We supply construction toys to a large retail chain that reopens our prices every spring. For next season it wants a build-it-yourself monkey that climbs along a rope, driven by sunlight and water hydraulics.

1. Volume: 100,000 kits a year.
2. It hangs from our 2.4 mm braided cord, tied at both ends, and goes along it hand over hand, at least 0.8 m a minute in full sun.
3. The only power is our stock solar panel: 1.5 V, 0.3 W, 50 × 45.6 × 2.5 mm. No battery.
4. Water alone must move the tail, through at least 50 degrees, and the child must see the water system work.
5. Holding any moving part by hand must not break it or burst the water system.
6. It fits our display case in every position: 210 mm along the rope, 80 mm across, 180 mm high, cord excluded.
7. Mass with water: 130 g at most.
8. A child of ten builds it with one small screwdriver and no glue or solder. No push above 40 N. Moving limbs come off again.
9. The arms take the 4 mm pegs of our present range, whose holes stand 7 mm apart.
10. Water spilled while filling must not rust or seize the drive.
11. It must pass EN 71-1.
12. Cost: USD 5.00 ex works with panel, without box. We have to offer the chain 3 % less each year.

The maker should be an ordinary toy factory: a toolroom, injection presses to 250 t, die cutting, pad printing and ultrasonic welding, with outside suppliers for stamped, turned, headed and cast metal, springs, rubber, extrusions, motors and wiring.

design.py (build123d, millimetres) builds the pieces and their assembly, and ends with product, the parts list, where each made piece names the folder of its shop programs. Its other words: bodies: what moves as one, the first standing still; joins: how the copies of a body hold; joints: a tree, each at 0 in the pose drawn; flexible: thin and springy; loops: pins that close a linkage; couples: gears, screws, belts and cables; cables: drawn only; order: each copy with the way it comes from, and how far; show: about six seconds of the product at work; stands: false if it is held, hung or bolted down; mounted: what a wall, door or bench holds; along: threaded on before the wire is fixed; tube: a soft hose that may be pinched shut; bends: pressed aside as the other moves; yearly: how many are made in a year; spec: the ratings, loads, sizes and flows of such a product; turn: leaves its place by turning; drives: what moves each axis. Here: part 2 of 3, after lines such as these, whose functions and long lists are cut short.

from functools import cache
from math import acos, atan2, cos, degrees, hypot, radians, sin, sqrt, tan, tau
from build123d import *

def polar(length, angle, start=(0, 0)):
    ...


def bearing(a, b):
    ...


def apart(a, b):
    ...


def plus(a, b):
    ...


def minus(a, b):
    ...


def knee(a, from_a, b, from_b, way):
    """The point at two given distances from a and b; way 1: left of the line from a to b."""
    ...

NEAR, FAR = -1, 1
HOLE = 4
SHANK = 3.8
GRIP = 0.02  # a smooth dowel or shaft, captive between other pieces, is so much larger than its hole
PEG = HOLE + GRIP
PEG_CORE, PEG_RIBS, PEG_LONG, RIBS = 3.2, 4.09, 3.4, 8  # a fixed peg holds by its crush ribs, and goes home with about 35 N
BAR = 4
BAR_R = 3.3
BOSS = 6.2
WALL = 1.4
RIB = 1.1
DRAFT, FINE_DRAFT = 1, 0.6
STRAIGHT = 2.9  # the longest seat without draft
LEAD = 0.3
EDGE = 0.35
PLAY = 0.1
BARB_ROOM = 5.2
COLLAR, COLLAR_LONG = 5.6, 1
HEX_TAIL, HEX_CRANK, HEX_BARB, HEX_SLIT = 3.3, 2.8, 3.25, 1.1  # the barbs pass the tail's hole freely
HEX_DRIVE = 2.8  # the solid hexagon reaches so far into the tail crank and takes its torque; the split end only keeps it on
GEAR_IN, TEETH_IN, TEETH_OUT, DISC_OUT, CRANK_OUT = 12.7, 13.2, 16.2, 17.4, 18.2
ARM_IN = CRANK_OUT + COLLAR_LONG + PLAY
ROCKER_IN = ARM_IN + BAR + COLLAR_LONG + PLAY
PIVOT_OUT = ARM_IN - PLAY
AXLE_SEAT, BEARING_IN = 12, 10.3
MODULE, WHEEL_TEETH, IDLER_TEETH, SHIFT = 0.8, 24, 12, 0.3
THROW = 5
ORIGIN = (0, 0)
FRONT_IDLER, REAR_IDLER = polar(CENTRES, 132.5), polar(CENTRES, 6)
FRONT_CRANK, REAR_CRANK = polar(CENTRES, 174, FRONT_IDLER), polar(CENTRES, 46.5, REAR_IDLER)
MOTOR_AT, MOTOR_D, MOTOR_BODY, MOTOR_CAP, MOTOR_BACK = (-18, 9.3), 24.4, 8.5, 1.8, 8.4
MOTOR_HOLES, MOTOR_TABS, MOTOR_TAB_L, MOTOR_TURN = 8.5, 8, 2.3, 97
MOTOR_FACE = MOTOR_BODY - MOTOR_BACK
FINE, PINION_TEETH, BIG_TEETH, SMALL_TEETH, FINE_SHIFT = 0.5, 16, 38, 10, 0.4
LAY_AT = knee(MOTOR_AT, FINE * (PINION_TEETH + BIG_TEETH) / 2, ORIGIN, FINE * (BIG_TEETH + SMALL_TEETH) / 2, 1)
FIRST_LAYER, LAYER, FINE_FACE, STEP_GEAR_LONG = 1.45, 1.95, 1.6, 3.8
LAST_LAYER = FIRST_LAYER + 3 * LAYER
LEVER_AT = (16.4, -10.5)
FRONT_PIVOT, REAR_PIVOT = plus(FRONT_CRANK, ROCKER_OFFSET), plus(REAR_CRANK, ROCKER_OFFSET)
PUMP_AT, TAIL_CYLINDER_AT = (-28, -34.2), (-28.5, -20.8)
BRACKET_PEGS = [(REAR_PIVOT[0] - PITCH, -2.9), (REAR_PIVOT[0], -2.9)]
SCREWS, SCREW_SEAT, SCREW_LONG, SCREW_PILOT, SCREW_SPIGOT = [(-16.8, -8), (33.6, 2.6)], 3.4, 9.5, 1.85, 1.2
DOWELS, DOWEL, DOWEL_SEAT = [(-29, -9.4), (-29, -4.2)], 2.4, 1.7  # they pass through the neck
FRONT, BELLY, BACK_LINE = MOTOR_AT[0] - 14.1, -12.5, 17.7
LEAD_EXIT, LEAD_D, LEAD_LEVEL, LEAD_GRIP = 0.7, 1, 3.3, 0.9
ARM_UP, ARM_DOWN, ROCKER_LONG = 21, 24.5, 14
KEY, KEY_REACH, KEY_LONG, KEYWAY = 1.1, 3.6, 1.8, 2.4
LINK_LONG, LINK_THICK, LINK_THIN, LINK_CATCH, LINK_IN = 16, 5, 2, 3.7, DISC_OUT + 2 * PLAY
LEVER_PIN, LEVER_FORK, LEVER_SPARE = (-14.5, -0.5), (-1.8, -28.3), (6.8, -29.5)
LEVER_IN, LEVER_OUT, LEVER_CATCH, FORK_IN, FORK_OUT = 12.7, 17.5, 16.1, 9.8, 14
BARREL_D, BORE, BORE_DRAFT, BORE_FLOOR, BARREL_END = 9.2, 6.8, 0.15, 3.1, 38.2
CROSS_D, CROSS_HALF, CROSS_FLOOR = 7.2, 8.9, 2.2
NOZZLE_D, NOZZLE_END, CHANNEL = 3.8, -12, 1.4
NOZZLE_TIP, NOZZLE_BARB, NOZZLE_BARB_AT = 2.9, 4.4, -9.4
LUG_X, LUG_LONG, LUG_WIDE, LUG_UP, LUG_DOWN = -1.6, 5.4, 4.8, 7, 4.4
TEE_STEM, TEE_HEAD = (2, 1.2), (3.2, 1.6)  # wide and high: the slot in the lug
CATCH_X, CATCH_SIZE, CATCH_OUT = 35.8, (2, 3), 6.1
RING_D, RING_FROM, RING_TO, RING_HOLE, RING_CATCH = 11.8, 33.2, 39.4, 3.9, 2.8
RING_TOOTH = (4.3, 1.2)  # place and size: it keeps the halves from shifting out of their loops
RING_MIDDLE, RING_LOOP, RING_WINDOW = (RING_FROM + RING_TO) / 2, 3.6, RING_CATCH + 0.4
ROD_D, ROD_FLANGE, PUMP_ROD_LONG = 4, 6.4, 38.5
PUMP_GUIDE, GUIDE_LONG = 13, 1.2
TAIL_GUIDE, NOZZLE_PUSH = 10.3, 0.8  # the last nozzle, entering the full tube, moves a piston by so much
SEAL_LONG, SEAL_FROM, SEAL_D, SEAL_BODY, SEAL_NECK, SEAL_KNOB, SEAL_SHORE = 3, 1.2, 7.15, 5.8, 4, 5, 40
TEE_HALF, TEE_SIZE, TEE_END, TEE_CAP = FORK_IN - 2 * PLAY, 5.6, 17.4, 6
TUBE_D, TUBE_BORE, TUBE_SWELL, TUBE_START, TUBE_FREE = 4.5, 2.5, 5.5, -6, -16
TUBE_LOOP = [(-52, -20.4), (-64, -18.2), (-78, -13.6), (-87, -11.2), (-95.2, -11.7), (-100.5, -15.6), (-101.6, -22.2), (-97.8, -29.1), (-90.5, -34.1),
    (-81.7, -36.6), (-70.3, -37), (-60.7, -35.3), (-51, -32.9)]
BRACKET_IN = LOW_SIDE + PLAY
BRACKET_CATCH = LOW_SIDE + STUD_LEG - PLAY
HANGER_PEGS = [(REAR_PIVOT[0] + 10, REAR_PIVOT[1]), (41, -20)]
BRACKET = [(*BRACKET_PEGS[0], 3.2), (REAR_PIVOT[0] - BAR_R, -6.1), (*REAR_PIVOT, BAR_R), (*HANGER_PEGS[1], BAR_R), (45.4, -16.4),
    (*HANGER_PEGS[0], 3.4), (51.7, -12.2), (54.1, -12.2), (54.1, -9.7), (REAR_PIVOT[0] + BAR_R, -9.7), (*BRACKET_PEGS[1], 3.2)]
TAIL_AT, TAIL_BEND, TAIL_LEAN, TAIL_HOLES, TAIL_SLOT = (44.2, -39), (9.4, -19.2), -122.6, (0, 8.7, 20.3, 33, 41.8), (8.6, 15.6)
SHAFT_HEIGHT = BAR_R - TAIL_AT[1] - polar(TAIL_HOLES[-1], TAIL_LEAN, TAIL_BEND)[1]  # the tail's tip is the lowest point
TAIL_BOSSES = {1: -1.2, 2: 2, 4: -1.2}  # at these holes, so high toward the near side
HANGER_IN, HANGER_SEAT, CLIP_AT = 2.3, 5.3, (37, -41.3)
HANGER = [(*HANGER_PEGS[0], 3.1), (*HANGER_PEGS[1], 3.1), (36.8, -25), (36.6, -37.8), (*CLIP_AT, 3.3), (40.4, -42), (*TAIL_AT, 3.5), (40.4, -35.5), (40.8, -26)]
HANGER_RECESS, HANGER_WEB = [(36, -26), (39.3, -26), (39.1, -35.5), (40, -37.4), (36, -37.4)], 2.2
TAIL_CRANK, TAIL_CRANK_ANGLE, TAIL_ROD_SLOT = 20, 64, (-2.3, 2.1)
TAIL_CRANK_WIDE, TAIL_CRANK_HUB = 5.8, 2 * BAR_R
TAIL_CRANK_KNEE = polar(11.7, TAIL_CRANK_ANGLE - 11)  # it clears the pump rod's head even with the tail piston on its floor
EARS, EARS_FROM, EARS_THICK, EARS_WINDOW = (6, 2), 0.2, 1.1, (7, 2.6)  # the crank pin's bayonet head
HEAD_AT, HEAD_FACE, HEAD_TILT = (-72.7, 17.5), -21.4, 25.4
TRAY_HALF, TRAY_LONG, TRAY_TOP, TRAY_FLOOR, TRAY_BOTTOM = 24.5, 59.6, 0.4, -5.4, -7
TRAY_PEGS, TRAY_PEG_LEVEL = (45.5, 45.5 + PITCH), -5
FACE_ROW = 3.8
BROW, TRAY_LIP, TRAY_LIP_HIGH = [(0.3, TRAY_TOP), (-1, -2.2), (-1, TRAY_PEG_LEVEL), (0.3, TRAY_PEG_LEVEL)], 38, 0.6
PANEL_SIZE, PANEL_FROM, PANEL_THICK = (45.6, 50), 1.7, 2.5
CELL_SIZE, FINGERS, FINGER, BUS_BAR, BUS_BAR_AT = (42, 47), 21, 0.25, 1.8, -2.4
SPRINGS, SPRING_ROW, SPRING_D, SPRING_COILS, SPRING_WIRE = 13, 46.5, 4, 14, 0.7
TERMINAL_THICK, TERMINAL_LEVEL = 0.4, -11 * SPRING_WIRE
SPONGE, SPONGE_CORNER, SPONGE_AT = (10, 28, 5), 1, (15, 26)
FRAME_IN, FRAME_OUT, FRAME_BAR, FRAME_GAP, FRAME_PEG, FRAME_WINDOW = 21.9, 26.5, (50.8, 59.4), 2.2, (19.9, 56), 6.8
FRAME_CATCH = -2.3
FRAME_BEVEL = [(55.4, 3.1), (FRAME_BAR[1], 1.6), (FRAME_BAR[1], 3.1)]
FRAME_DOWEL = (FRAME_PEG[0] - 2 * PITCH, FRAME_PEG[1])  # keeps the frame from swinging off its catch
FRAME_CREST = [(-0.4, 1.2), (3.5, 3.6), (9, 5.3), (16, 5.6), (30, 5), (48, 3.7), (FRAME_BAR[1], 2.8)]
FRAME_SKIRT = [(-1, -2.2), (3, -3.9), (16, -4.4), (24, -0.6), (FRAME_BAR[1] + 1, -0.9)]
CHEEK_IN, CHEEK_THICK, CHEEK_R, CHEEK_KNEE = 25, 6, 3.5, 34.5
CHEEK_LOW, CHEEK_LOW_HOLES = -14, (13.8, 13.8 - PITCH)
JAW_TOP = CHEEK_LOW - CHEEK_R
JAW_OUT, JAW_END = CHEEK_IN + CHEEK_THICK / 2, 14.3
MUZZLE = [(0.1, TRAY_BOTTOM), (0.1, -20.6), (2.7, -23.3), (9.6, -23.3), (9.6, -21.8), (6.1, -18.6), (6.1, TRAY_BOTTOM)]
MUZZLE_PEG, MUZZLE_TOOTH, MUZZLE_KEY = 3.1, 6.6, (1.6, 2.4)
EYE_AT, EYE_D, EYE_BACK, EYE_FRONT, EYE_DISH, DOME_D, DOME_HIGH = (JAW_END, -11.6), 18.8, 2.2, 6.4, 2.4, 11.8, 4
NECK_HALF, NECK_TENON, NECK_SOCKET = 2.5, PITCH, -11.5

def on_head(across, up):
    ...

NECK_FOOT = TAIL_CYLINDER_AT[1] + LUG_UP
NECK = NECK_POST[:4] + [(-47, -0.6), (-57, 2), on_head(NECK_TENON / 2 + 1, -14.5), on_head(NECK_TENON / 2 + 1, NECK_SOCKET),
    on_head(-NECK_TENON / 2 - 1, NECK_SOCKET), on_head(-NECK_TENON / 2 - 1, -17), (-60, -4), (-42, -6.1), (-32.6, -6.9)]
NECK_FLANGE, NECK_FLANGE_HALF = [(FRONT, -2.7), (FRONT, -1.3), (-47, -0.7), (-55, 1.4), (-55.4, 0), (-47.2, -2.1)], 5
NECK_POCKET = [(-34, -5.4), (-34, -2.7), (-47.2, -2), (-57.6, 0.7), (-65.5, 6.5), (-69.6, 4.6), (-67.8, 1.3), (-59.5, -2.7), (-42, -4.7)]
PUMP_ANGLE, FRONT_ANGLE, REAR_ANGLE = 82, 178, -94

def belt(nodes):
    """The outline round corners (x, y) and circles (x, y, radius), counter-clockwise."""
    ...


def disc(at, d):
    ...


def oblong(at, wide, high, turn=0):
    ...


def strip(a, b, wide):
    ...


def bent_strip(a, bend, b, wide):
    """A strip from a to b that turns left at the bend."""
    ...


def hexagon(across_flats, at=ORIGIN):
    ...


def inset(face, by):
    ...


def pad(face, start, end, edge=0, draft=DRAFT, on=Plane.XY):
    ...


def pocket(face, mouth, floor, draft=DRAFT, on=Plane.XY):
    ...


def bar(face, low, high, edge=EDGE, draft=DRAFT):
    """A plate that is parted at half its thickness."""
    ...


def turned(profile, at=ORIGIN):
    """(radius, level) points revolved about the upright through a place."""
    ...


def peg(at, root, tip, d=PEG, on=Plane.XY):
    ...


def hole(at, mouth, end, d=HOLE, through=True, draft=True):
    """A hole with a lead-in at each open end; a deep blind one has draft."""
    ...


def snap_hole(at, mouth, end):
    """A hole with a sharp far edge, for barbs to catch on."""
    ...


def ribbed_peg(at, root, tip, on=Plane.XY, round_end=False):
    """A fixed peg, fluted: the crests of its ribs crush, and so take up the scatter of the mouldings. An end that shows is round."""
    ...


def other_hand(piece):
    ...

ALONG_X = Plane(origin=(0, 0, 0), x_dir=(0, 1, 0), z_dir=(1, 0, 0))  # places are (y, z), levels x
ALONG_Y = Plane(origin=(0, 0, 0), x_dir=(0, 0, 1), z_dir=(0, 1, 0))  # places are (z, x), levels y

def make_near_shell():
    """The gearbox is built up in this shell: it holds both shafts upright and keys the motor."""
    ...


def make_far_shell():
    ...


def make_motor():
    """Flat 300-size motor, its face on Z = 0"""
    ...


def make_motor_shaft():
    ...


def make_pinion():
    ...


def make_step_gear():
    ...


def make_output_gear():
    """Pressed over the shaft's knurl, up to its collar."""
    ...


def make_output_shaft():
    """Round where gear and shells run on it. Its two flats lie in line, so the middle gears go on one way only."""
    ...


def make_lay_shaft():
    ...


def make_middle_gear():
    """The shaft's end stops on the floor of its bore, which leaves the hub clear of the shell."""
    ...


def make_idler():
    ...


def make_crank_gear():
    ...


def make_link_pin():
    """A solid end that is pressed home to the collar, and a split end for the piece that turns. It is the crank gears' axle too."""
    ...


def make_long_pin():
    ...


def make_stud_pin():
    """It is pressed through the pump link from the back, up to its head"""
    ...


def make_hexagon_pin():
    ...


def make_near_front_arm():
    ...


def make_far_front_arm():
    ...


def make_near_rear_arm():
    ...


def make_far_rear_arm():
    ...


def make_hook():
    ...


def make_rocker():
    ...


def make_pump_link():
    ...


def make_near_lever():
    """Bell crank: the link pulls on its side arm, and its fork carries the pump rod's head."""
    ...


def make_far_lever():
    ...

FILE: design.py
def waterway():
    """The bore over its polished core, and the passage to the nozzle's end."""
    mouth = BORE / 2 + (BARREL_END - BORE_FLOOR) * tan(radians(BORE_DRAFT))
    bore = [(0, -3), (CHANNEL / 2, -3), (CHANNEL / 2 + 0.06, BORE_FLOOR), (BORE / 2, BORE_FLOOR), (mouth, BARREL_END - 0.5),
        (mouth + 0.2, BARREL_END), (0, BARREL_END)]
    nozzle = [(0, NOZZLE_END), (CHANNEL / 2 + 0.09, NOZZLE_END), (CHANNEL / 2, -3), (0, -3)]
    return ALONG_X * turned(bore), ALONG_X * turned(nozzle)


def lug_tee(top, grip=0):
    """The T that joins the tail cylinder's lug to the neck's foot, below the middle of the lug's top."""
    (stem, stem_high), (head, head_high) = TEE_STEM, TEE_HEAD
    half = [(stem / 2 + grip / 2, 0.5), (stem / 2 + grip / 2, -stem_high), (head / 2, -stem_high), (head / 2, -stem_high - head_high)]
    return belt([plus(top, (way * x, y)) for way in (-1, 1) for x, y in half[::-way]])


def nozzle_profile(less=0):
    """(radius, place along the axis) points from the nozzle's tip to the back of its barb."""
    points = [(NOZZLE_TIP, NOZZLE_END), (NOZZLE_BARB, NOZZLE_BARB_AT - 0.2), (NOZZLE_BARB, NOZZLE_BARB_AT), (NOZZLE_D, NOZZLE_BARB_AT)]
    return [((d - less) / 2, x) for d, x in points]


@cache
def make_barrel():
    """Along X from its cross boss, which lies along Z."""
    with BuildPart() as barrel:
        add(ALONG_X * turned([(0, NOZZLE_END), *nozzle_profile(), (NOZZLE_D / 2, 0), (3.2, 0.4), (BARREL_D / 2, 1.9),
            (BARREL_D / 2 + 0.15, BARREL_END), (0, BARREL_END)]))
        bar(disc(ORIGIN, CROSS_D), -CROSS_HALF, CROSS_HALF)
        bar(oblong((LUG_X, (LUG_UP - LUG_DOWN) / 2), LUG_LONG, LUG_UP + LUG_DOWN), -LUG_WIDE / 2, LUG_WIDE / 2, 0, 0)
        bar(oblong((CATCH_X, 0), CATCH_SIZE[0], 2 * CATCH_OUT), -CATCH_SIZE[1] / 2, CATCH_SIZE[1] / 2, 0, 0)
        for way in (-1, 1):
            hole(ORIGIN, way * CROSS_HALF, way * CROSS_FLOOR, through=False)
        pocket(lug_tee((LUG_X, LUG_UP)), -LUG_WIDE / 2, LUG_WIDE / 2, 0)
        add(waterway(), mode=Mode.SUBTRACT)
    return barrel.part


def piston(long, guide):
    """A ribbed rod along X from its tip, with the seal's groove and two guide flanges."""
    seat, r = SEAL_FROM + SEAL_LONG, ROD_FLANGE / 2
    add(ALONG_X * turned([(0, 0), (SEAL_NECK / 2 - 0.3, 0), (SEAL_KNOB / 2, SEAL_FROM - 0.3), (SEAL_KNOB / 2, SEAL_FROM), (SEAL_NECK / 2, SEAL_FROM),
        (SEAL_NECK / 2, seat), (r, seat), (r, seat + 1.2), (0, seat + 1.2)]))
    pad(disc(ORIGIN, ROD_FLANGE + 0.2), guide, guide + GUIDE_LONG, draft=0, on=ALONG_X)
    cross = (oblong(ORIGIN, ROD_D + 1, 1.4) + oblong(ORIGIN, 1.4, ROD_D + 1)) & disc(ORIGIN, ROD_D)
    pad(cross.face(), seat, long, draft=0, on=ALONG_X)


@cache
def make_pump_rod():
    """Its T-head lies along Y."""
    tee = (0, PUMP_ROD_LONG)
    with BuildPart() as rod:
        piston(PUMP_ROD_LONG - 2, PUMP_GUIDE)
        bar(oblong((PUMP_ROD_LONG, 0), TEE_SIZE, 2 * TEE_HALF), -TEE_SIZE / 2, TEE_SIZE / 2, 0)
        for way in (-1, 1):
            peg(tee, way * TEE_HALF - way, way * TEE_END, SHANK, ALONG_Y)
            peg(tee, way * (FORK_OUT + 2 * PLAY), way * TEE_END, TEE_CAP, ALONG_Y)
            for across in (-6, 0, 6):
                pocket(oblong((PUMP_ROD_LONG, across), TEE_SIZE - 2 * RIB, 4.9), way * TEE_SIZE / 2, way * 0.6)
            for face in (-1, 1):
                pocket(oblong((PUMP_ROD_LONG, way * (FORK_OUT + TEE_END) / 2), TEE_CAP + 1, 1.1), face * TEE_CAP, face * 1, 0)
    return rod.part


TAIL_PIN = polar(TAIL_CRANK, TAIL_CRANK_ANGLE, TAIL_AT)


@cache
def make_tail_rod():
    """Its flat eye lies between the tail crank and the ears of its pin"""
    long = TAIL_PIN[0] - TAIL_CYLINDER_AT[0] - TAIL_PISTON
    low, high = ((long, y) for y in TAIL_ROD_SLOT)
    heel = long - BAR_R - 0.2
    with BuildPart() as rod:
        piston(heel, TAIL_GUIDE)
        pocket(belt([(0, heel + 0.1), (BAR / 2 + 0.1, heel + 0.1), (BAR / 2 + 0.1, heel - 6)]), -BAR, BAR, 0, ALONG_Y)  # leads it past the hanger
        pad(strip(low, high, 2 * BAR_R), 0, -BAR / 2, EDGE)
        pad(belt([(heel - 4, -1.6), (heel + 1, -2.4), (heel + 1, 2.4), (heel - 4, 1.6)]), 0, 0.2 - BAR / 2)
        pocket(strip(low, high, HOLE), -BAR / 2, 0, 0)
    return rod.part


@cache
def make_seal():
    """Piston ring of 40 Shore A with one lip, squeezed 0.1 to 0.17 mm and wetted with silicone oil: it drags 0.4 N"""
    half = [(SEAL_NECK / 2 - 0.05, 0), (SEAL_BODY / 2, 0), (SEAL_BODY / 2, 1.1), (SEAL_D / 2, 1.35)]
    with BuildPart() as seal:
        add(turned(half + [(r, SEAL_LONG - z) for r, z in half[::-1]]))
    return seal.part


def collar_notch():
    across, size = RING_TOOTH
    return oblong((BARREL_END + 1, -across), 2, size + 0.04)


@cache
def make_collar_half():
    """Two alike close round the barrel's mouth: the loop of each takes the catch of the other."""
    r, inner = RING_D / 2, BARREL_D / 2 + 0.2
    with BuildPart() as half:
        add(ALONG_X * turned([(inner, RING_FROM), (r, RING_FROM), (r, RING_TO - EDGE), (r - EDGE, RING_TO), (0, RING_TO), (0, BARREL_END + PLAY),
            (inner, BARREL_END + PLAY)]))
        split(bisect_by=Plane.XY)
        pocket(oblong(ORIGIN, RING_HOLE, RING_HOLE, 45), BARREL_END, RING_TO, 0, ALONG_X)  # keys the rod's ribs
        pocket(oblong((CATCH_X, 0), CATCH_SIZE[0] + 0.15, CATCH_SIZE[1] + 0.15), r + 1, 3, 0)
        catch = [(inner + 0.3, 0), (r, 0), (r, RING_LOOP - 2), (r + 0.6, RING_LOOP - 0.7), (r + 0.6, RING_LOOP - PLAY), (inner - 0.4, RING_LOOP - PLAY)]
        pad(belt(catch), RING_MIDDLE - RING_CATCH / 2, RING_MIDDLE + RING_CATCH / 2, draft=0, on=ALONG_X)
        loop = (RING_MIDDLE, -r - 0.2 - RIB / 2)
        pad(oblong(loop, RING_WINDOW + 2 * RIB, RIB), 0, -RING_LOOP - RIB, draft=0.5)
        pocket(oblong(loop, RING_WINDOW, 2), 0, -RING_LOOP, 0.5)
        for way in (-1, 1):
            pad(oblong((RING_MIDDLE + way * (RING_WINDOW + RIB) / 2, -r - 0.3), RIB, 2), 0, 1.3, draft=0)
        across, size = RING_TOOTH
        pad(oblong(((BARREL_END + PLAY + RING_TO) / 2, across), RING_TO - BARREL_END - PLAY, size), 0, -size, draft=2)
        pocket(collar_notch(), 0, size + PLAY, 0)
    return half.part


# ---------------------------------------------------------------- rear brackets and hanger at their places, tail and its crank about the tail's pin, all at their levels

@cache
def make_near_bracket():
    out = BRACKET_IN + BAR
    with BuildPart() as bracket:
        pad(belt(BRACKET), BRACKET_IN, out, EDGE)
        pad(disc(REAR_PIVOT, BOSS + 1.2), BRACKET_IN, PIVOT_OUT, EDGE, 0.5)
        pocket(disc(REAR_PIVOT, BARB_ROOM), BRACKET_IN, PIVOT_OUT - BAR, 0.5)
        hole(REAR_PIVOT, PIVOT_OUT, PIVOT_OUT - BAR)
        pad(disc(BRACKET_PEGS[0], BOSS), out - 1, BRACKET_CATCH)
        snap_hole(BRACKET_PEGS[0], BRACKET_IN, BRACKET_CATCH)
        for at in (BRACKET_PEGS[1], *HANGER_PEGS):
            hole(at, BRACKET_IN, out)
        pocket(disc(HANGER_PEGS[0], BARB_ROOM - 0.2), out, out - 1)
    return bracket.part


@cache
def make_far_bracket():
    return other_hand(make_near_bracket())


@cache
def make_tail_hanger():
    out = HANGER_IN + BAR
    with BuildPart() as hanger:
        pad(belt(HANGER), HANGER_IN, out)
        for at in HANGER_PEGS:
            pad(disc(at, COLLAR), out, BRACKET_IN)
            pocket(disc(at, 3.2), HANGER_IN, out + 0.4)
            ribbed_peg(at, BRACKET_IN, BRACKET_IN + STRAIGHT)
        pocket(belt(HANGER_RECESS), out, HANGER_IN + HANGER_WEB)
        pocket(disc(TAIL_AT, BARB_ROOM - 0.3), out, HANGER_SEAT)
        hole(TAIL_AT, HANGER_SEAT, HANGER_IN, through=False)
        pocket(disc(CLIP_AT, SHANK - 0.2) + oblong(polar(2.5, 250, CLIP_AT), 5, 2.8, 250), HANGER_IN, out, 0)
    return hanger.part


@cache
def make_tail():
    spots = [polar(along, TAIL_LEAN, TAIL_BEND) for along in TAIL_HOLES]
    root = bearing(ORIGIN, TAIL_BEND)
    inner_corner = polar(BAR_R / cos(radians(root - TAIL_LEAN) / 2), (root + TAIL_LEAN) / 2 - 90, TAIL_BEND)
    with BuildPart() as tail:
        bar(belt([(0, 0, BAR_R), inner_corner, (*spots[-1], BAR_R), (*TAIL_BEND, BAR_R)]), -BAR / 2, BAR / 2, 0.2, 4)
        for k, at in enumerate(spots):
            high = TAIL_BOSSES.get(k, 0)
            if high:
                pad(disc(at, BOSS - 0.2), 0, high + (BAR if high > 0 else -BAR) / 2)
            hole(at, BAR / 2 + max(high, 0), min(high, 0) - BAR / 2, SHANK)
        pad(disc(ORIGIN, COLLAR), 0, HANGER_IN - PLAY)  # runs on the hanger's face
        pocket(strip(*(polar(along, root) for along in TAIL_SLOT), SHANK), BAR / 2, -BAR / 2)
        pocket(hexagon(HEX_TAIL), HANGER_IN, -BAR / 2, 0)
        pocket(hexagon(HEX_TAIL + 0.2), HANGER_IN - PLAY, 0, 2)
    return tail.part


def ears_window():
    """The mould's way to the underside of the tail crank's ears."""
    return oblong(minus(TAIL_PIN, TAIL_AT), *EARS_WINDOW, TAIL_CRANK_ANGLE - 90)


@cache
def make_tail_crank():
    """Takes the tail rod's stroke to the tail's pin. Its ears pass the rod's slot while it lies level, and lock as it turns down"""
    pin, bend, back = minus(TAIL_PIN, TAIL_AT), TAIL_CRANK_KNEE, -HANGER_IN - BAR
    hollow_from, hollow_to = (polar(5, bearing(end, bend), end) for end in (ORIGIN, pin))
    socket, floor, hub_end = HEX_TAIL + 2 * GRIP, -BAR / 2 - HEX_DRIVE - PLAY, back - HEX_DRIVE
    with BuildPart() as crank:
        pad(bent_strip(ORIGIN, bend, pin, TAIL_CRANK_WIDE), -HANGER_IN, back, EDGE)
        pad(disc(ORIGIN, TAIL_CRANK_HUB), -HANGER_IN, -BAR / 2, draft=0)
        pad(disc(ORIGIN, TAIL_CRANK_HUB), -HANGER_IN, hub_end, EDGE)
        pocket(bent_strip(hollow_from, bend, hollow_to, TAIL_CRANK_WIDE - 2 * WALL), -HANGER_IN, back + WALL)
        pocket(ears_window(), -HANGER_IN, back, 0)
        peg(pin, back, EARS_FROM + EARS_THICK, SHANK)
        pad(oblong(pin, *EARS, TAIL_CRANK_ANGLE - 90), EARS_FROM, EARS_FROM + EARS_THICK, 0.5)
        for across, mouth, end in ((socket, -BAR / 2, floor), (HEX_CRANK, floor, hub_end)):
            pocket(hexagon(across), mouth, end, 0)
            pocket(hexagon(across + 0.35), mouth, mouth - LEAD, 30)
    return crank.part


# ---------------------------------------------------------------- neck and head

@cache
def make_neck():
    with BuildPart() as neck:
        bar(belt(NECK), -NECK_HALF, NECK_HALF, 0)
        bar(belt(NECK_FLANGE), -NECK_FLANGE_HALF, NECK_FLANGE_HALF, 0)
        side, foot, tip = (NECK_TENON + GRIP) / 2, NECK_SOCKET - 0.4, TRAY_FLOOR + 1.5
        leg = [(side - 1.6, foot), (side, foot), (side, TRAY_FLOOR), (side + 0.35, TRAY_FLOOR + 0.3), (side - 0.2, tip), (side - 1.6, tip)]
        for way in (-1, 1):  # two barbed legs and a tongue go through the tray's floor
            bar(belt([on_head(way * across, up) for across, up in leg]), -BAR / 2, BAR / 2, 0, 0)
        bar(oblong(on_head(0, (foot + TRAY_FLOOR) / 2), 1.7, TRAY_FLOOR - foot, HEAD_TILT), -BAR / 2, BAR / 2, 0, 0)
        bar(lug_tee((TAIL_CYLINDER_AT[0] + LUG_X, NECK_FOOT), GRIP), -LUG_WIDE / 2, LUG_WIDE / 2, 0, 0)
        pocket(belt(NECK_POCKET), -NECK_HALF, NECK_HALF - WALL)
        for at in DOWELS:
            hole(at, -NECK_HALF, NECK_HALF, DOWEL)
    return neck.part


TRAY_HOLES = [(way * across, FACE_ROW) for way in (-1, 1) for across in (MUZZLE_PEG, JAW_END)]
PANEL_MIDDLE = PANEL_FROM + PANEL_SIZE[1] / 2
PANEL_BACK = TRAY_TOP - PANEL_THICK
SOLDER_PADS = [(way * SPRINGS, SPRING_ROW - PANEL_MIDDLE) for way in (-1, 1)]


@cache
def make_tray():
    half, level = TRAY_HALF, TRAY_PEG_LEVEL
    rim = belt([(-half + 1.2, 0), (half - 1.2, 0), (half, 1.2), (half, TRAY_LONG), (-half, TRAY_LONG), (-half, 1.2)])
    socket = (0, -HEAD_FACE)
    with BuildPart() as tray:
        pad(rim, level, TRAY_TOP)
        pad(rim, level, TRAY_BOTTOM, draft=12)
        pad(belt([(-2.7, -2.4), (2.7, -2.4), (5.4, 0.6), (-5.4, 0.6)]), level, TRAY_BOTTOM)  # the nose
        pad(belt([(-2.7, -2.4), (2.7, -2.4), (5.4, 0.6), (-5.4, 0.6)]), level, -2)
        pocket(belt([(-3, -3.4), (-0.1, -1.9), (-3, -1.9)]), -6, 6, 0, ALONG_X)
        pad(belt(BROW), -5.6, 5.6, draft=0, on=ALONG_X)
        pad(oblong((0, WALL / 2 + 0.05), TRAY_LIP, WALL - 0.2), TRAY_TOP, TRAY_TOP + TRAY_LIP_HIGH, draft=10)
        pocket(oblong((0, TRAY_LONG / 2), 2 * (half - WALL), TRAY_LONG - 2 * WALL), TRAY_TOP, TRAY_FLOOR)
        pad(oblong((0, PANEL_FROM + PANEL_SIZE[1] + 0.8), 2 * half - 2, RIB + 0.1), TRAY_FLOOR, TRAY_TOP - 0.6)
        pocket(oblong((0, TRAY_LONG), 2 * FRAME_GAP, 4), TRAY_TOP, TRAY_FLOOR + 2)  # notch between the frames
        pad(oblong(socket, NECK_TENON + 2 * WALL, BAR + 2 * WALL), TRAY_BOTTOM, NECK_SOCKET)
        pocket(oblong(socket, NECK_TENON, BAR), NECK_SOCKET, TRAY_FLOOR, 0)
        pocket(oblong(socket, NECK_TENON + 0.08, BAR + 0.08), TRAY_FLOOR, NECK_SOCKET + STRAIGHT, FINE_DRAFT)
        for at in TRAY_HOLES:  # their bosses are the panel's front seats
            pad(disc(at, BOSS + 0.4), TRAY_FLOOR, PANEL_BACK - PLAY)
        for at in TRAY_HOLES:
            hole(at, TRAY_BOTTOM, PANEL_BACK - PLAY)
        for way in (-1, 1):
            for across, back in (FRAME_PEG, FRAME_DOWEL):
                at = (way * across, back)
                pad(disc(at, BOSS + 0.6), TRAY_FLOOR, TRAY_TOP)
                hole(at, TRAY_TOP, TRAY_TOP - STRAIGHT - LEAD, through=False)
                pocket(disc(at, HOLE), TRAY_BOTTOM, TRAY_TOP - STRAIGHT - LEAD - WALL)
            pad(oblong((way * (half - WALL), FRAME_WINDOW + 0.6), 1.2, 6), TRAY_FLOOR, PANEL_BACK - PLAY)
            pad(disc((way * SPRINGS, SPRING_ROW), SPRING_D + 3), TRAY_FLOOR, PANEL_BACK - PLAY)
            hole((way * SPRINGS, SPRING_ROW), PANEL_BACK - PLAY, TRAY_BOTTOM, SPRING_D + 0.6)
            pocket(oblong((way * half, FRAME_WINDOW), 1, 4), TRAY_BOTTOM, -2.2, 0)  # under the frame's catch
            pocket(oblong((way * half, 2.4), 3.2, 1.6), TRAY_BOTTOM, TRAY_TOP)  # corner slot
            for back in TRAY_PEGS:
                ribbed_peg((back, level), way * (half - 1.2), way * (CHEEK_IN + STRAIGHT), ALONG_X)
    return tray.part


def frame_window():
    """The mould's way down to the frame's catch."""
    return oblong((TRAY_HALF - 0.7, FRAME_WINDOW), 1.5, 2.4)

@cache
def make_right_frame():
    (front, back), wide = FRAME_BAR, FRAME_OUT - FRAME_IN
    nose, skirt_in = FRAME_CREST[0][0], TRAY_HALF + 0.05
    with BuildPart() as frame:
        pad(oblong((FRAME_IN + wide / 2, (nose + back) / 2), wide, back - nose), TRAY_TOP, 7)
        pocket(belt([(nose - 1, FRAME_CREST[0][1]), *FRAME_CREST, (back + 1, FRAME_CREST[-1][1]), (back + 1, 8), (nose - 1, 8)]), 20, 28, 0, ALONG_X)
        pad(belt([(FRAME_GAP, front), (FRAME_IN + 1, front), (FRAME_IN + 1, back - 0.2), (FRAME_GAP, back - 0.2)]), TRAY_TOP, 3, EDGE)
        pocket(belt(FRAME_BEVEL), FRAME_GAP - 1, FRAME_IN, 0, ALONG_X)
        pad(disc((9.5, back - 1), 1.2), 1.5, 3.2)
        pad(oblong(((skirt_in + FRAME_OUT) / 2, (nose + back) / 2), FRAME_OUT - skirt_in, back - nose), TRAY_TOP, -5)
        pocket(belt([(FRAME_SKIRT[0][0], -6), (FRAME_SKIRT[-1][0], -6), *FRAME_SKIRT[::-1]]), 20, 28, 0, ALONG_X)
        pocket(oblong((FRAME_IN + wide / 2 - 0.5, 27), 1.5, 32), TRAY_TOP, 2.8)
        pocket(oblong((FRAME_IN + 0.5, 35), 2, 22), TRAY_TOP, TRAY_TOP + 0.8)
        pocket(oblong((12.4, front + 3.2), 7, 3.4), TRAY_TOP, 1.7)
        for at in (FRAME_PEG, FRAME_DOWEL):
            ribbed_peg(at, TRAY_TOP, TRAY_TOP - STRAIGHT)
        pad(disc(FRAME_PEG, 5), 1.5, 3.8)
        pocket(disc(FRAME_PEG, 3.2), 3.8, 1.4)
        pocket(frame_window(), 7, TRAY_TOP, 0)
        pad(belt([(-3.7, skirt_in + 0.2), (FRAME_CATCH, skirt_in + 0.2), (FRAME_CATCH, skirt_in - 0.45), (-2.7, skirt_in - 0.45)][::-1]),
            FRAME_WINDOW - 1.1, FRAME_WINDOW + 1.1, draft=0, on=ALONG_Y)
    return frame.part


@cache
def make_left_frame():
    return other_hand(make_right_frame())


@cache
def make_panel():
    with BuildPart() as panel:
        pad(belt([(x * (PANEL_SIZE[0] / 2 - 1), y * (PANEL_SIZE[1] / 2 - 1), 1) for x, y in ((-1, -1), (1, -1), (1, 1), (-1, 1))]), 0, PANEL_THICK, 0.5, 0)
        pocket(oblong(ORIGIN, *CELL_SIZE), PANEL_THICK, PANEL_THICK - 0.4, 0)
        for at in SOLDER_PADS:
            pocket(disc(at, 5), 0, 0.2, 0)
    return panel.part


def conductor_lines():
    with BuildSketch() as lines:
        with GridLocations(CELL_SIZE[0] / FINGERS, 1, FINGERS, 1):
            Rectangle(FINGER, CELL_SIZE[1] - 1)
        with Locations((0, BUS_BAR_AT)):
            Rectangle(CELL_SIZE[0] - 1, BUS_BAR)
    return lines.face()


@cache
def make_cell():
    with BuildPart() as cell:
        pad(oblong(ORIGIN, *CELL_SIZE), PANEL_THICK - 0.4, PANEL_THICK, draft=0)
        pocket(conductor_lines(), PANEL_THICK, PANEL_THICK - 0.15, 0)
    return cell.part


@cache
def make_conductors():
    with BuildPart() as conductors:
        pad(conductor_lines(), PANEL_THICK - 0.15, PANEL_THICK, draft=0)
        for at in SOLDER_PADS:
            pad(disc(at, 5), 0, 0.2, draft=0)
    return conductors.part


@cache
def make_panel_spring():
    """Close-wound terminal spring on the panel's back, one coil opened by the ring terminal"""
    r = SPRING_D / 2
    coils = [p for k in range(SPRING_COILS) for p in ((r - 0.2, -k * SPRING_WIRE), (r, -(k + 0.5) * SPRING_WIRE))]
    end = -SPRING_COILS * SPRING_WIRE
    with BuildPart() as spring:
        add(turned([(r - SPRING_WIRE, 0), *coils, (r - 0.2, end), (r - SPRING_WIRE, end)]))
        pocket(oblong((0, -1.8), 2 * SPRING_D, 5), TERMINAL_LEVEL, TERMINAL_LEVEL + TERMINAL_THICK - 0.04, 0)
    return spring.part


@cache
def make_ring_terminal():
    with BuildPart() as terminal:
        pad(disc(ORIGIN, 4.4) + oblong((0, -3), 1.8, 4), 0, TERMINAL_THICK, draft=0)
        pocket(disc(ORIGIN, 2.2), 0, TERMINAL_THICK, 0)
        pad(disc((TERMINAL_THICK / 2, 0), 1.8), -4.5, -8, draft=0, on=ALONG_Y)
    return terminal.part


@cache
def make_sponge():
    with BuildPart() as sponge:
        with BuildSketch():
            RectangleRounded(SPONGE[0], SPONGE[1], SPONGE_CORNER)
        extrude(amount=SPONGE[2])
    return sponge.part


@cache
def make_left_cheek():
    """Z-shaped link from the tray's side down to the jaw: X runs toward the face, Z outward."""
    level, r = TRAY_PEG_LEVEL, CHEEK_R
    upper = [(-back, level) for back in (*TRAY_PEGS, CHEEK_KNEE)]
    lower = [(-back, CHEEK_LOW) for back in CHEEK_LOW_HOLES]
    outline = [(*upper[1], r), (-CHEEK_KNEE - 0.5, level - r), (*lower[0], r), (*lower[1], r), (lower[0][0] - 1, CHEEK_LOW + r), (*upper[2], r),
        (-39.2, level + r), (-39.7, level + r - 1.2), (-40.7, level + r - 1.2), (-41.2, level + r)]
    with BuildPart() as cheek:
        bar(belt(outline), 0, CHEEK_THICK)
        bar(oblong((lower[1][0] + r + 0.2, CHEEK_LOW), 2, 1.6), 0.3, CHEEK_THICK - 0.3, 0)
        pocket(strip((-29.6, -7.3), (-18.8, -11.8), 3.4), 0, CHEEK_THICK - WALL)
        pocket(oblong((-40, level - 0.5), 4.4, 3.2), 0, CHEEK_THICK - WALL)
        for at in upper + lower:
            hole(at, 0, CHEEK_THICK)
        ribbed_peg((CHEEK_THICK / 2, lower[0][0]), JAW_TOP + 0.9, JAW_TOP - BAR - 1, ALONG_Y, round_end=True)
    return cheek.part


@cache
def make_right_cheek():
    return other_hand(make_left_cheek())


@cache
def make_right_jaw():
    """L-shaped bar from the cheek to the eye post, hollow underneath."""
    corner, foot, end = (JAW_OUT, FACE_ROW), (JAW_OUT, CHEEK_LOW_HOLES[0]), (JAW_END, FACE_ROW)
    r = 3.6
    outline = belt([(*end, r), (*corner, r), (*foot, r), (JAW_OUT - r, FACE_ROW + r)])
    with BuildPart() as jaw:
        bar(outline, -BAR / 2, BAR / 2)
        pocket(inset(outline, WALL), -BAR / 2, BAR / 2 - WALL)
        for land in (disc(foot, BOSS + 0.4), strip(end, corner, BOSS + 0.4)):
            pad(land, BAR / 2 - WALL, -BAR / 2)
        for at in (foot, corner, ((JAW_OUT + JAW_END) / 2, FACE_ROW), end):
            hole(at, BAR / 2, -BAR / 2)
    return jaw.part


@cache
def make_left_jaw():
    return other_hand(make_right_jaw())


@cache
def make_right_muzzle():
    """Seen from the front; Z toward the viewer, from its pegs."""
    with BuildPart() as muzzle:
        bar(belt(MUZZLE), -BAR_R, BAR_R, 0)
        pocket(inset(belt(MUZZLE), 1.3), -BAR_R, BAR_R - WALL)
        ribbed_peg((0, MUZZLE_PEG), TRAY_BOTTOM - 0.5, TRAY_BOTTOM + PEG_LONG, ALONG_Y)
        bar(oblong((MUZZLE_TOOTH + SHANK / 2 + 0.2, MUZZLE[2][1] - 0.8), *MUZZLE_KEY), -KEY / 2, KEY / 2, 0)
        peg((0, MUZZLE_TOOTH), MUZZLE[2][1] + 0.5, MUZZLE[2][1] - 4.4, SHANK, ALONG_Y)
    return muzzle.part


@cache
def make_left_muzzle():
    return other_hand(make_right_muzzle())


@cache
def make_eye_post():
    """Stands between tray and jaw, and holds the eye's peg"""
    with BuildPart() as post:
        bar(oblong((0, (TRAY_BOTTOM + JAW_TOP) / 2), 2 * BAR_R, TRAY_BOTTOM - JAW_TOP), -BAR_R, BAR_R, 0)
        pocket(oblong((0, JAW_TOP + 2), 4, 1.6), -BAR_R, BAR_R - WALL)
        hole((0, EYE_AT[1]), BAR_R, 0, through=False, draft=False)
        pocket(disc((0, EYE_AT[1]), HOLE + 0.2), -BAR_R, 0)
        ribbed_peg(ORIGIN, TRAY_BOTTOM - 0.5, TRAY_BOTTOM + PEG_LONG, ALONG_Y)
        ribbed_peg(ORIGIN, JAW_TOP + 0.5, JAW_TOP - STRAIGHT, ALONG_Y)
    return post.part


@cache
def make_eye_ring():
    """Z toward the viewer, from the tray's face."""
    r, seat = EYE_D / 2, EYE_FRONT - EYE_DISH
    with BuildPart() as ring:
        add(turned([(0, EYE_BACK), (r, EYE_BACK), (r - 0.07, EYE_FRONT - 0.5), (r - 0.5, EYE_FRONT), (r - 1.3, EYE_FRONT), (DOME_D / 2 + 0.4, seat), (0, seat)]))
        pad(strip(ORIGIN, (0, 6), BOSS + 0.4), EYE_BACK, 0)
        pad(disc(ORIGIN, BOSS), 0, BAR_R - FACE_ROW)
        pocket(disc((0, 6), HOLE - 0.4), 0, EYE_BACK + 0.8)
        hole(ORIGIN, seat, seat - STRAIGHT - LEAD, through=False)
        ribbed_peg(ORIGIN, BAR_R - FACE_ROW, BAR_R - FACE_ROW - STRAIGHT)
    return ring.part


@cache
def make_eye_dome():
    r = DOME_D / 2
    with BuildPart() as dome:
        with BuildSketch(Plane.XZ):
            with BuildLine():
                RadiusArc((r, 0.6), (0, DOME_HIGH), -(r**2 + (DOME_HIGH - 0.6) ** 2) / (2 * (DOME_HIGH - 0.6)))
                Polyline((0, DOME_HIGH), (0, 1.9), (3.2, 1.9), (r - WALL, 0.5), (r - WALL, 0), (r, 0), (r, 0.6))
            make_face()
        revolve(axis=Axis.Z)
        pad(disc(ORIGIN, PEG + 0.4), 1.9, 0, draft=3)
        ribbed_peg(ORIGIN, 0, -STRAIGHT)
    return dome.part


@cache
def make_screw():
    """Tapping screw 2.2 x 9.5"""
    with BuildPart() as screw:
        add(turned([(0, -SCREW_LONG), (0.2, -SCREW_LONG), (1.1, 1.8 - SCREW_LONG), (1.1, 0), (2.1, 0), (2.1, 1), (1.4, 1.8), (0, 1.8)]))
        for turn in (0, 90):
            pocket(oblong(ORIGIN, 2.2, 0.5, turn), 1.8, 0.7, 0)
    return screw.part


# ---------------------------------------------------------------- places

def spot(at, y=0):
    return [at[0], y, at[1] + SHAFT_HEIGHT]


def place(side, at=ORIGIN, level=0, turn=0):
    """Z points outward on that side, and Y points up until it is turned."""
    return Location(Plane(spot(at, side * level), x_dir=(-side * cos(radians(turn)), 0, -side * sin(radians(turn))), z_dir=(0, side, 0)))


def meshed(driver_at, driver_angle, driver_teeth, at, teeth, about=0):
    """The direction of a tooth of the driven gear, as near to a wanted one as the mesh allows."""
    line, step = bearing(driver_at, at), 360 / teeth
    angle = line + 180 - (driver_angle - line) * driver_teeth / teeth + step / 2
    return angle + step * round((about - angle) / step)


IDLER_ANGLES = [meshed(ORIGIN, PUMP_ANGLE, WHEEL_TEETH, at, IDLER_TEETH) for at in (FRONT_IDLER, REAR_IDLER)]
LAST_STEP = meshed(ORIGIN, PUMP_ANGLE, BIG_TEETH, LAY_AT, SMALL_TEETH)
MIDDLE_STEP = meshed(LAY_AT, LAST_STEP, BIG_TEETH, ORIGIN, SMALL_TEETH)
FIRST_STEP = meshed(ORIGIN, MIDDLE_STEP, BIG_TEETH, LAY_AT, SMALL_TEETH)
PINION_ANGLE = meshed(LAY_AT, FIRST_STEP, BIG_TEETH, MOTOR_AT, PINION_TEETH)


class Leg:
    """One four-bar linkage as it stands: crank gear, arm with hook, rocker."""

    def __init__(self, name, side, end):
        self.name, self.side = name, side
        self.idler_at, self.crank_at, self.pivot = (FRONT_IDLER, REAR_IDLER)[end], (FRONT_CRANK, REAR_CRANK)[end], (FRONT_PIVOT, REAR_PIVOT)[end]
        self.idler_angle = IDLER_ANGLES[end]
        angle = meshed(self.idler_at, self.idler_angle, IDLER_TEETH, self.crank_at, WHEEL_TEETH, (FRONT_ANGLE, REAR_ANGLE)[end] + 180 * (side == FAR))
        self.pin = polar(THROW, angle, self.crank_at)
        self.elbow = knee(self.pin, ARM_DOWN, self.pivot, ROCKER_LONG, -1)
        self.lean = bearing(self.elbow, self.pin) - 90
        ends = [(way, knee(self.crank_at, ARM_DOWN + way * THROW, self.pivot, ROCKER_LONG, -1)) for way in (1, -1)]
        self.swing = [round(bearing(self.elbow, self.pivot) - bearing(end, self.pivot) - way * 0.3, 1) for way, end in ends]
        self.idler = place(side, self.idler_at, 0, self.idler_angle - 90)
        self.crank = place(side, self.crank_at, 0, angle - 90)
        self.arm = place(side, self.pin, ARM_IN, self.lean)
        self.hook = self.arm * Location((0, ARM_UP, 0), (0, 90, 0))
        self.rocker = place(side, self.pivot, ROCKER_IN, bearing(self.elbow, self.pivot) - 90)
        self.axle_pin = place(side, self.crank_at, AXLE_SEAT)
        self.crank_pin = place(side, self.pin, CRANK_OUT, 30 * (1 - end))
        self.elbow_pin = place(side, self.elbow, ARM_IN + BAR)
        self.pivot_pin = place(side, self.pivot, PIVOT_OUT, -40 + 20 * end)


LEGS = [Leg("near front", NEAR, 0), Leg("near rear", NEAR, 1), Leg("far front", FAR, 0), Leg("far rear", FAR, 1)]

PUMP_PIN = polar(THROW, PUMP_ANGLE)
LINK_PIN = knee(PUMP_PIN, LINK_LONG, LEVER_AT, hypot(*LEVER_PIN), -1)
LINK_TURN = bearing(LINK_PIN, PUMP_PIN) - 90
LEVER_TURN = bearing(LEVER_AT, LINK_PIN) - bearing(ORIGIN, LEVER_PIN)
PUMP_HEAD = polar(hypot(*LEVER_FORK), bearing(ORIGIN, LEVER_FORK) + LEVER_TURN, LEVER_AT)
PUMP_TILT = bearing(PUMP_AT, PUMP_HEAD)
PUMP_PISTON = apart(PUMP_AT, PUMP_HEAD) - PUMP_ROD_LONG
# The water is measured by two stops: the pump drawn out to its collar, the tail piston on its floor.
PUMP_FULL = BARREL_END + PLAY - PUMP_GUIDE - GUIDE_LONG
TAIL_PISTON = BORE_FLOOR + NOZZLE_PUSH + PUMP_FULL - PUMP_PISTON
PUMP, TAIL_CYLINDER = place(NEAR, PUMP_AT, 0, PUMP_TILT), place(NEAR, TAIL_CYLINDER_AT)
CYLINDERS = [(PUMP, PUMP_PISTON), (TAIL_CYLINDER, TAIL_PISTON)]

HEAD = Location(Plane(spot(HEAD_AT, HEAD_FACE), x_dir=(cos(radians(HEAD_TILT)), 0, sin(radians(HEAD_TILT))),
    z_dir=(-sin(radians(HEAD_TILT)), 0, cos(radians(HEAD_TILT)))))
PANEL = HEAD * Pos(0, PANEL_MIDDLE, PANEL_BACK)
FACING = Rot(90, 0, 0)


def head_spot(across, back, up):
    return list((HEAD * Pos(across, back, up)).position)


def tube_path():
    """From the tail cylinder's nozzle, in a loop under the head, to the pump's."""
    ends = [polar(TUBE_FREE, 0, TAIL_CYLINDER_AT), polar(TUBE_FREE, PUMP_TILT, PUMP_AT)]
    return [ends[0], *TUBE_LOOP, ends[1]]


@cache
def make_tube():
    with BuildPart() as tube:
        with BuildLine() as path:
            Spline(*map(tuple, map(spot, tube_path())), tangents=[(-1, 0, 0), (cos(radians(PUMP_TILT)), 0, sin(radians(PUMP_TILT)))], tangent_scalars=(1, 1))
        with BuildSketch(Plane(path.line @ 0, z_dir=path.line % 0)):
            Circle(TUBE_D / 2)
            Circle(TUBE_BORE / 2, mode=Mode.SUBTRACT)
        sweep()
        bite = 0.08
        end = [(TUBE_BORE / 2, TUBE_FREE), (TUBE_D / 2, TUBE_FREE), (TUBE_SWELL / 2, NOZZLE_END + 1), (TUBE_SWELL / 2, TUBE_START),
            ((NOZZLE_D - bite) / 2, TUBE_START), *nozzle_profile(bite)[::-1]]
        add([cylinder * (ALONG_X * turned(end)) for cylinder, _ in CYLINDERS])
    return tube.part


if __name__ == "__main__":
    assembly = Compound(children=[
        place(FAR) * make_far_shell(),  # Far shell-1
        place(NEAR) * make_near_shell(),  # Near shell-1
        *[place(FAR, at, SCREW_SEAT) * make_screw() for at in SCREWS],  # Screw
        place(NEAR, MOTOR_AT, MOTOR_FACE, MOTOR_TURN - 90) * make_motor(),  # Motor-1
        place(NEAR, MOTOR_AT, MOTOR_FACE) * make_motor_shaft(),  # Motor shaft-1
        place(NEAR, MOTOR_AT, FIRST_LAYER, PINION_ANGLE - 90) * make_pinion(),  # Pinion-1
        place(NEAR, LAY_AT) * make_lay_shaft(),  # Lay shaft-1
        place(NEAR, LAY_AT, FIRST_LAYER, FIRST_STEP - 90) * make_step_gear(),  # Red gear-1
        place(NEAR, ORIGIN, FIRST_LAYER + LAYER, MIDDLE_STEP - 90) * make_step_gear(),  # Green gear-1
        place(NEAR, LAY_AT, FIRST_LAYER + 2 * LAYER, LAST_STEP - 90) * make_step_gear(),  # Green gear-2
        place(NEAR, ORIGIN, LAST_LAYER, PUMP_ANGLE - 90) * make_output_gear(),  # Output gear-1
        place(NEAR, turn=PUMP_ANGLE - 90) * make_output_shaft(),  # Output shaft-1
        *[place(side, turn=PUMP_ANGLE - 90) * make_middle_gear() for side in (NEAR, FAR)],  # Middle gear
        *[leg.idler * make_idler() for leg in LEGS],  # Idler
        *[leg.crank * make_crank_gear() for leg in LEGS],  # Crank gear
        *[leg.axle_pin * make_link_pin() for leg in LEGS],  # Axle pin
        LEGS[0].arm * make_near_front_arm(),  # Near front arm-1
        LEGS[1].arm * make_near_rear_arm(),  # Near rear arm-1
        LEGS[2].arm * make_far_front_arm(),  # Far front arm-1
        LEGS[3].arm * make_far_rear_arm(),  # Far rear arm-1
        *[leg.hook * make_hook() for leg in LEGS],  # Hook
        *[leg.rocker * make_rocker() for leg in LEGS],  # Rocker
        *[leg.crank_pin * make_link_pin() for leg in LEGS],  # Link pin
        *[leg.elbow_pin * make_link_pin() for leg in LEGS],  # Link pin
        *[leg.pivot_pin * make_long_pin() for leg in LEGS],  # Long pin
        *[place(side, PUMP_PIN, LINK_IN, LINK_TURN) * make_pump_link() for side in (NEAR, FAR)],  # Pump link
        *[place(side, LINK_PIN, LINK_IN + COLLAR_LONG, LINK_TURN) * make_stud_pin() for side in (NEAR, FAR)],  # Stud pin
        place(NEAR, LEVER_AT, 0, LEVER_TURN) * make_near_lever(),  # Near lever-1
        place(FAR, LEVER_AT, 0, LEVER_TURN) * make_far_lever(),  # Far lever-1
        *[cylinder * make_barrel() for cylinder, _ in CYLINDERS],  # Barrel
        *[cylinder * Pos(tip + SEAL_FROM, 0, 0) * Rot(0, 90, 0) * make_seal() for cylinder, tip in CYLINDERS],  # Seal
        *[cylinder * Rot(roll, 0, 0) * make_collar_half() for cylinder, _ in CYLINDERS for roll in (-90, 90)],  # Collar half
        PUMP * Pos(PUMP_PISTON, 0, 0) * Rot(-90, 0, 0) * make_pump_rod(),  # Pump rod-1
        TAIL_CYLINDER * Pos(TAIL_PISTON, 0, 0) * make_tail_rod(),  # Tail rod-1
        Location() * make_tube(),  # Tube-1
        place(NEAR) * make_near_bracket(),  # Near bracket-1
        place(FAR) * make_far_bracket(),  # Far bracket-1
        place(NEAR) * make_tail_hanger(),  # Tail hanger-1
        place(NEAR, TAIL_AT) * make_tail(),  # Tail-1
        place(NEAR, TAIL_AT) * make_tail_crank(),  # Tail crank-1
        place(NEAR, TAIL_AT) * make_hexagon_pin(),  # Hexagon pin-1
        place(NEAR) * make_neck(),  # Neck-1
        HEAD * make_tray(),  # Tray-1
        HEAD * make_left_frame(),  # Left frame-1
        HEAD * make_right_frame(),  # Right frame-1
        PANEL * make_panel(),  # Panel-1
        PANEL * make_cell(),  # Cell-1
        PANEL * make_conductors(),  # Conductors-1
        *[HEAD * Pos(way * SPRINGS, SPRING_ROW, PANEL_BACK) * make_panel_spring() for way in (-1, 1)],  # Panel spring
        *[HEAD * Pos(way * SPRINGS, SPRING_ROW - 1.6, PANEL_BACK + TERMINAL_LEVEL - 0.02) * make_ring_terminal() for way in (-1, 1)],  # Ring terminal
        *[HEAD * Pos(way * SPONGE_AT[0], SPONGE_AT[1], TRAY_FLOOR) * make_sponge() for way in (-1, 1)],  # Sponge
        HEAD * Location(Plane((-CHEEK_IN, 0, 0), x_dir=(0, -1, 0), z_dir=(-1, 0, 0))) * make_left_cheek(),  # Left cheek-1
        HEAD * Location(Plane((CHEEK_IN, 0, 0), x_dir=(0, 1, 0), z_dir=(1, 0, 0))) * make_right_cheek(),  # Right cheek-1
        HEAD * Pos(0, 0, JAW_TOP - BAR / 2) * make_left_jaw(),  # Left jaw-1
        HEAD * Pos(0, 0, JAW_TOP - BAR / 2) * make_right_jaw(),  # Right jaw-1
        HEAD * Pos(0, FACE_ROW, 0) * FACING * make_left_muzzle(),  # Left muzzle-1
        HEAD * Pos(0, FACE_ROW, 0) * FACING * make_right_muzzle(),  # Right muzzle-1
        *[HEAD * Pos(way * EYE_AT[0], FACE_ROW, 0) * FACING * make_eye_post() for way in (-1, 1)],  # Eye post
        *[HEAD * Pos(way * EYE_AT[0], 0, EYE_AT[1]) * FACING * make_eye_ring() for way in (-1, 1)],  # Eye ring
        *[HEAD * Pos(way * EYE_AT[0], EYE_DISH - EYE_FRONT, EYE_AT[1]) * FACING * make_eye_dome() for way in (-1, 1)],  # Eye dome
    ])

# ---------------------------------------------------------------- product

YELLOW, BLUE, PALE, GREY = "#f3d91e plastic", "#143a9c plastic", "#dcdcda plastic", "#707070 plastic"
ACETAL = "acetal (POM)"
MOTOR = "flat brushed DC solar motor 300, thin can closed except two face holes, 1.5 V, 3500 rpm"
SOLAR = "solar panel 1.5 V 0.3 W, 50 x 46 x 2.5, epoxy"
Y = [0, 1, 0]
STALL_BAR = 3  # the stalled motor gives 2 bar at mid stroke, and more toward its ends


def moulded(finish, *names, material="ABS", **more):
    return {name: {"folder": name.lower().replace(" ", "_"), "material": material, "finish": finish, **more} for name in names}


def hinge(name, on, at, y=0, **more):
    return {"name": name, "type": "hinge", "on": on, "moves": name, "at": spot(at, y), "axis": Y, **more}


def put(way, travel, *copies):
    return {"put": list(copies), "from": list(way), "travel": travel}


def arm_of(leg):
    return f"{leg.name.capitalize()} arm-1"


def cylinder_steps(k, rod, along):
    up = [-along[2], 0, along[0]]
    return [
        {"put": [rod]},
        put([-v for v in along], 8, f"Seal-{k}"),  # wetted with the kit's silicone oil
        put([-v for v in along], 45, f"Barrel-{k}"),
        put(up, 10, f"Collar half-{2 * k - 1}"),
        put([-v for v in up], 10, f"Collar half-{2 * k}"),
    ]


def lead(tab, side, way_round):
    """A motor lead: from its tab, round the can, through the pinch in the front wall, and along the neck to a spring of the panel."""
    exit_z = LEAD_EXIT + side * 0.55
    inside = [spot(polar(MOTOR_TABS, MOTOR_TURN + tab, MOTOR_AT), MOTOR_BACK + 1.2), *(spot((x, z), level) for x, level, z in way_round)]
    way_out = [spot((x, exit_z), LEAD_LEVEL) for x in (FRONT + 1, FRONT - 2)]
    outside = [spot((-46, exit_z + 1.5), 4.5), head_spot(side * 8, 32, -14.5), head_spot(side * SPRINGS, SPRING_ROW - 9.4, PANEL_BACK + TERMINAL_LEVEL + 0.2)]
    return [["frame", point] for point in inside + way_out + outside]


def water():
    """The column of water from the tail piston's face, through the tube, to the pump piston's."""
    stations = (BORE_FLOOR - 2, -5, NOZZLE_END, TUBE_FREE)
    tail = [["tail piston", spot(polar(TAIL_PISTON, 0, TAIL_CYLINDER_AT))], *[["frame", spot(polar(x, 0, TAIL_CYLINDER_AT))] for x in stations]]
    pump = [["pump piston", spot(polar(PUMP_PISTON, PUMP_TILT, PUMP_AT))], *[["pump barrel", spot(polar(x, PUMP_TILT, PUMP_AT))] for x in stations]]
    return tail + [["frame", spot(at)] for at in TUBE_LOOP] + pump[::-1]


NUMBERED = list(enumerate(LEGS, 1))
PUMP_WAY = [cos(radians(PUMP_TILT)), 0, sin(radians(PUMP_TILT))]
HEAD_ACROSS, HEAD_UP = ([cos(radians(HEAD_TILT + turn)), 0, sin(radians(HEAD_TILT + turn))] for turn in (0, 90))
HEAD_LEFT, HEAD_DOWN = [-v for v in HEAD_ACROSS], [-v for v in HEAD_UP]
FROM_NEAR, FROM_FAR = [0, -1, 0], [0, 1, 0]

product = {
    "name": "Solar hydraulic rope-climbing",
    "yearly": 100000,
    "pieces": {
        **moulded(BLUE, "Near shell", "Far shell", "Tail", "Tray", "Eye dome"),
        **moulded(YELLOW, "Near front arm", "Far front arm", "Near rear arm", "Far rear arm", "Pump link", "Near lever", "Far lever", "Pump rod", "Tail rod"),
        **moulded(YELLOW, "Near bracket", "Far bracket", "Tail hanger", "Tail crank", "Neck", "Left frame", "Right frame", "Left cheek", "Right cheek"),
        **moulded(YELLOW, "Left jaw", "Right jaw", "Left muzzle", "Right muzzle", "Eye post", "Eye ring"),
        **moulded(PALE, "Crank gear", "Hook", "Rocker", "Collar half"),
        **moulded(PALE, "Middle gear", material=ACETAL),
        **moulded(GREY, "Link pin", "Long pin", "Hexagon pin", material=ACETAL),
        **moulded(GREY, "Axle pin", material=ACETAL, folder="link_pin"),
        **moulded("#d2c52c plastic", "Stud pin", material=ACETAL),
        **moulded(YELLOW, "Pinion", "Idler", material=ACETAL),
        **moulded("white plastic", "Output gear", material=ACETAL),
        **moulded("#0080e0 clear", "Barrel", material="PC"),
        **moulded("black rubber", "Seal", material="rubber EPDM"),
        "Red gear": {"folder": "step_gear", "material": ACETAL, "finish": "red plastic"},
        "Green gear": {"folder": "step_gear", "material": ACETAL, "finish": "green plastic"},
        "Output shaft": {"folder": "output_shaft", "material": "stainless steel 304", "finish": "steel"},
        "Lay shaft": {"folder": "lay_shaft", "material": "stainless steel 304", "finish": "steel"},
        "Sponge": {"folder": "sponge", "material": "foam", "finish": "black foam"},
        "Screw": {"bought": "TAPPING 2.2x9.5"},
        "Motor": {"bought": MOTOR, "material": "steel", "finish": "zinc steel", "grams": 17},
        "Motor shaft": {"bought": MOTOR, "material": "steel", "finish": "steel", "grams": 0.3},
        "Panel": {"bought": SOLAR, "material": "fibreglass and epoxy", "finish": "#2a2a33 plastic", "grams": 9},
        "Cell": {"bought": SOLAR, "material": "silicon", "finish": "#8489a6 plastic", "grams": 1.8},
        "Conductors": {"bought": SOLAR, "material": "tinned copper", "finish": "white paint", "grams": 0.3},
        "Panel spring": {"bought": "terminal spring clip 4 x 10, close wound", "material": "phosphor bronze", "finish": "nickel", "grams": 0.4, "flexible": True},
        "Ring terminal": {"bought": "crimp ring terminal M2, 0.25 mm2", "material": "brass", "finish": "tinned", "grams": 0.1},
        "Tube": {"bought": "silicone tube 2.5 x 4.5, 70 Shore A, 150 long", "material": "silicone", "finish": "#2f8fb5 plastic", "grams": 2, "tube": TUBE_D},
    },
    "bodies": {
        "frame": ["Far shell-1", "Near shell-1"],
        "motor": ["Motor shaft-1", "Pinion-1"],
        "first step": ["Red gear-1"],
        "middle step": ["Green gear-1"],
        "last step": ["Green gear-2"],
        "output": ["Output shaft-1", "Output gear-1", "Middle gear-1", "Middle gear-2"],
        **{f"{leg.name} idler": [f"Idler-{k}"] for k, leg in NUMBERED},
        **{f"{leg.name} crank": [f"Crank gear-{k}", f"Link pin-{k}"] for k, leg in NUMBERED},
        **{f"{leg.name} arm": [arm_of(leg), f"Hook-{k}", f"Link pin-{k + 4}"] for k, leg in NUMBERED},
        **{f"{leg.name} rocker": [f"Rocker-{k}"] for k, leg in NUMBERED},
        "near link": ["Pump link-1", "Stud pin-1"],
        "far link": ["Pump link-2", "Stud pin-2"],
        "levers": ["Near lever-1", "Far lever-1"],  # each on a stud of its own; the rod's T-head ties them
        "pump barrel": ["Barrel-1", "Collar half-1", "Collar half-2"],
        "pump piston": ["Pump rod-1", "Seal-1"],
        "tail piston": ["Tail rod-1", "Seal-2"],
        "tail": ["Tail-1", "Tail crank-1", "Hexagon pin-1"],
    },
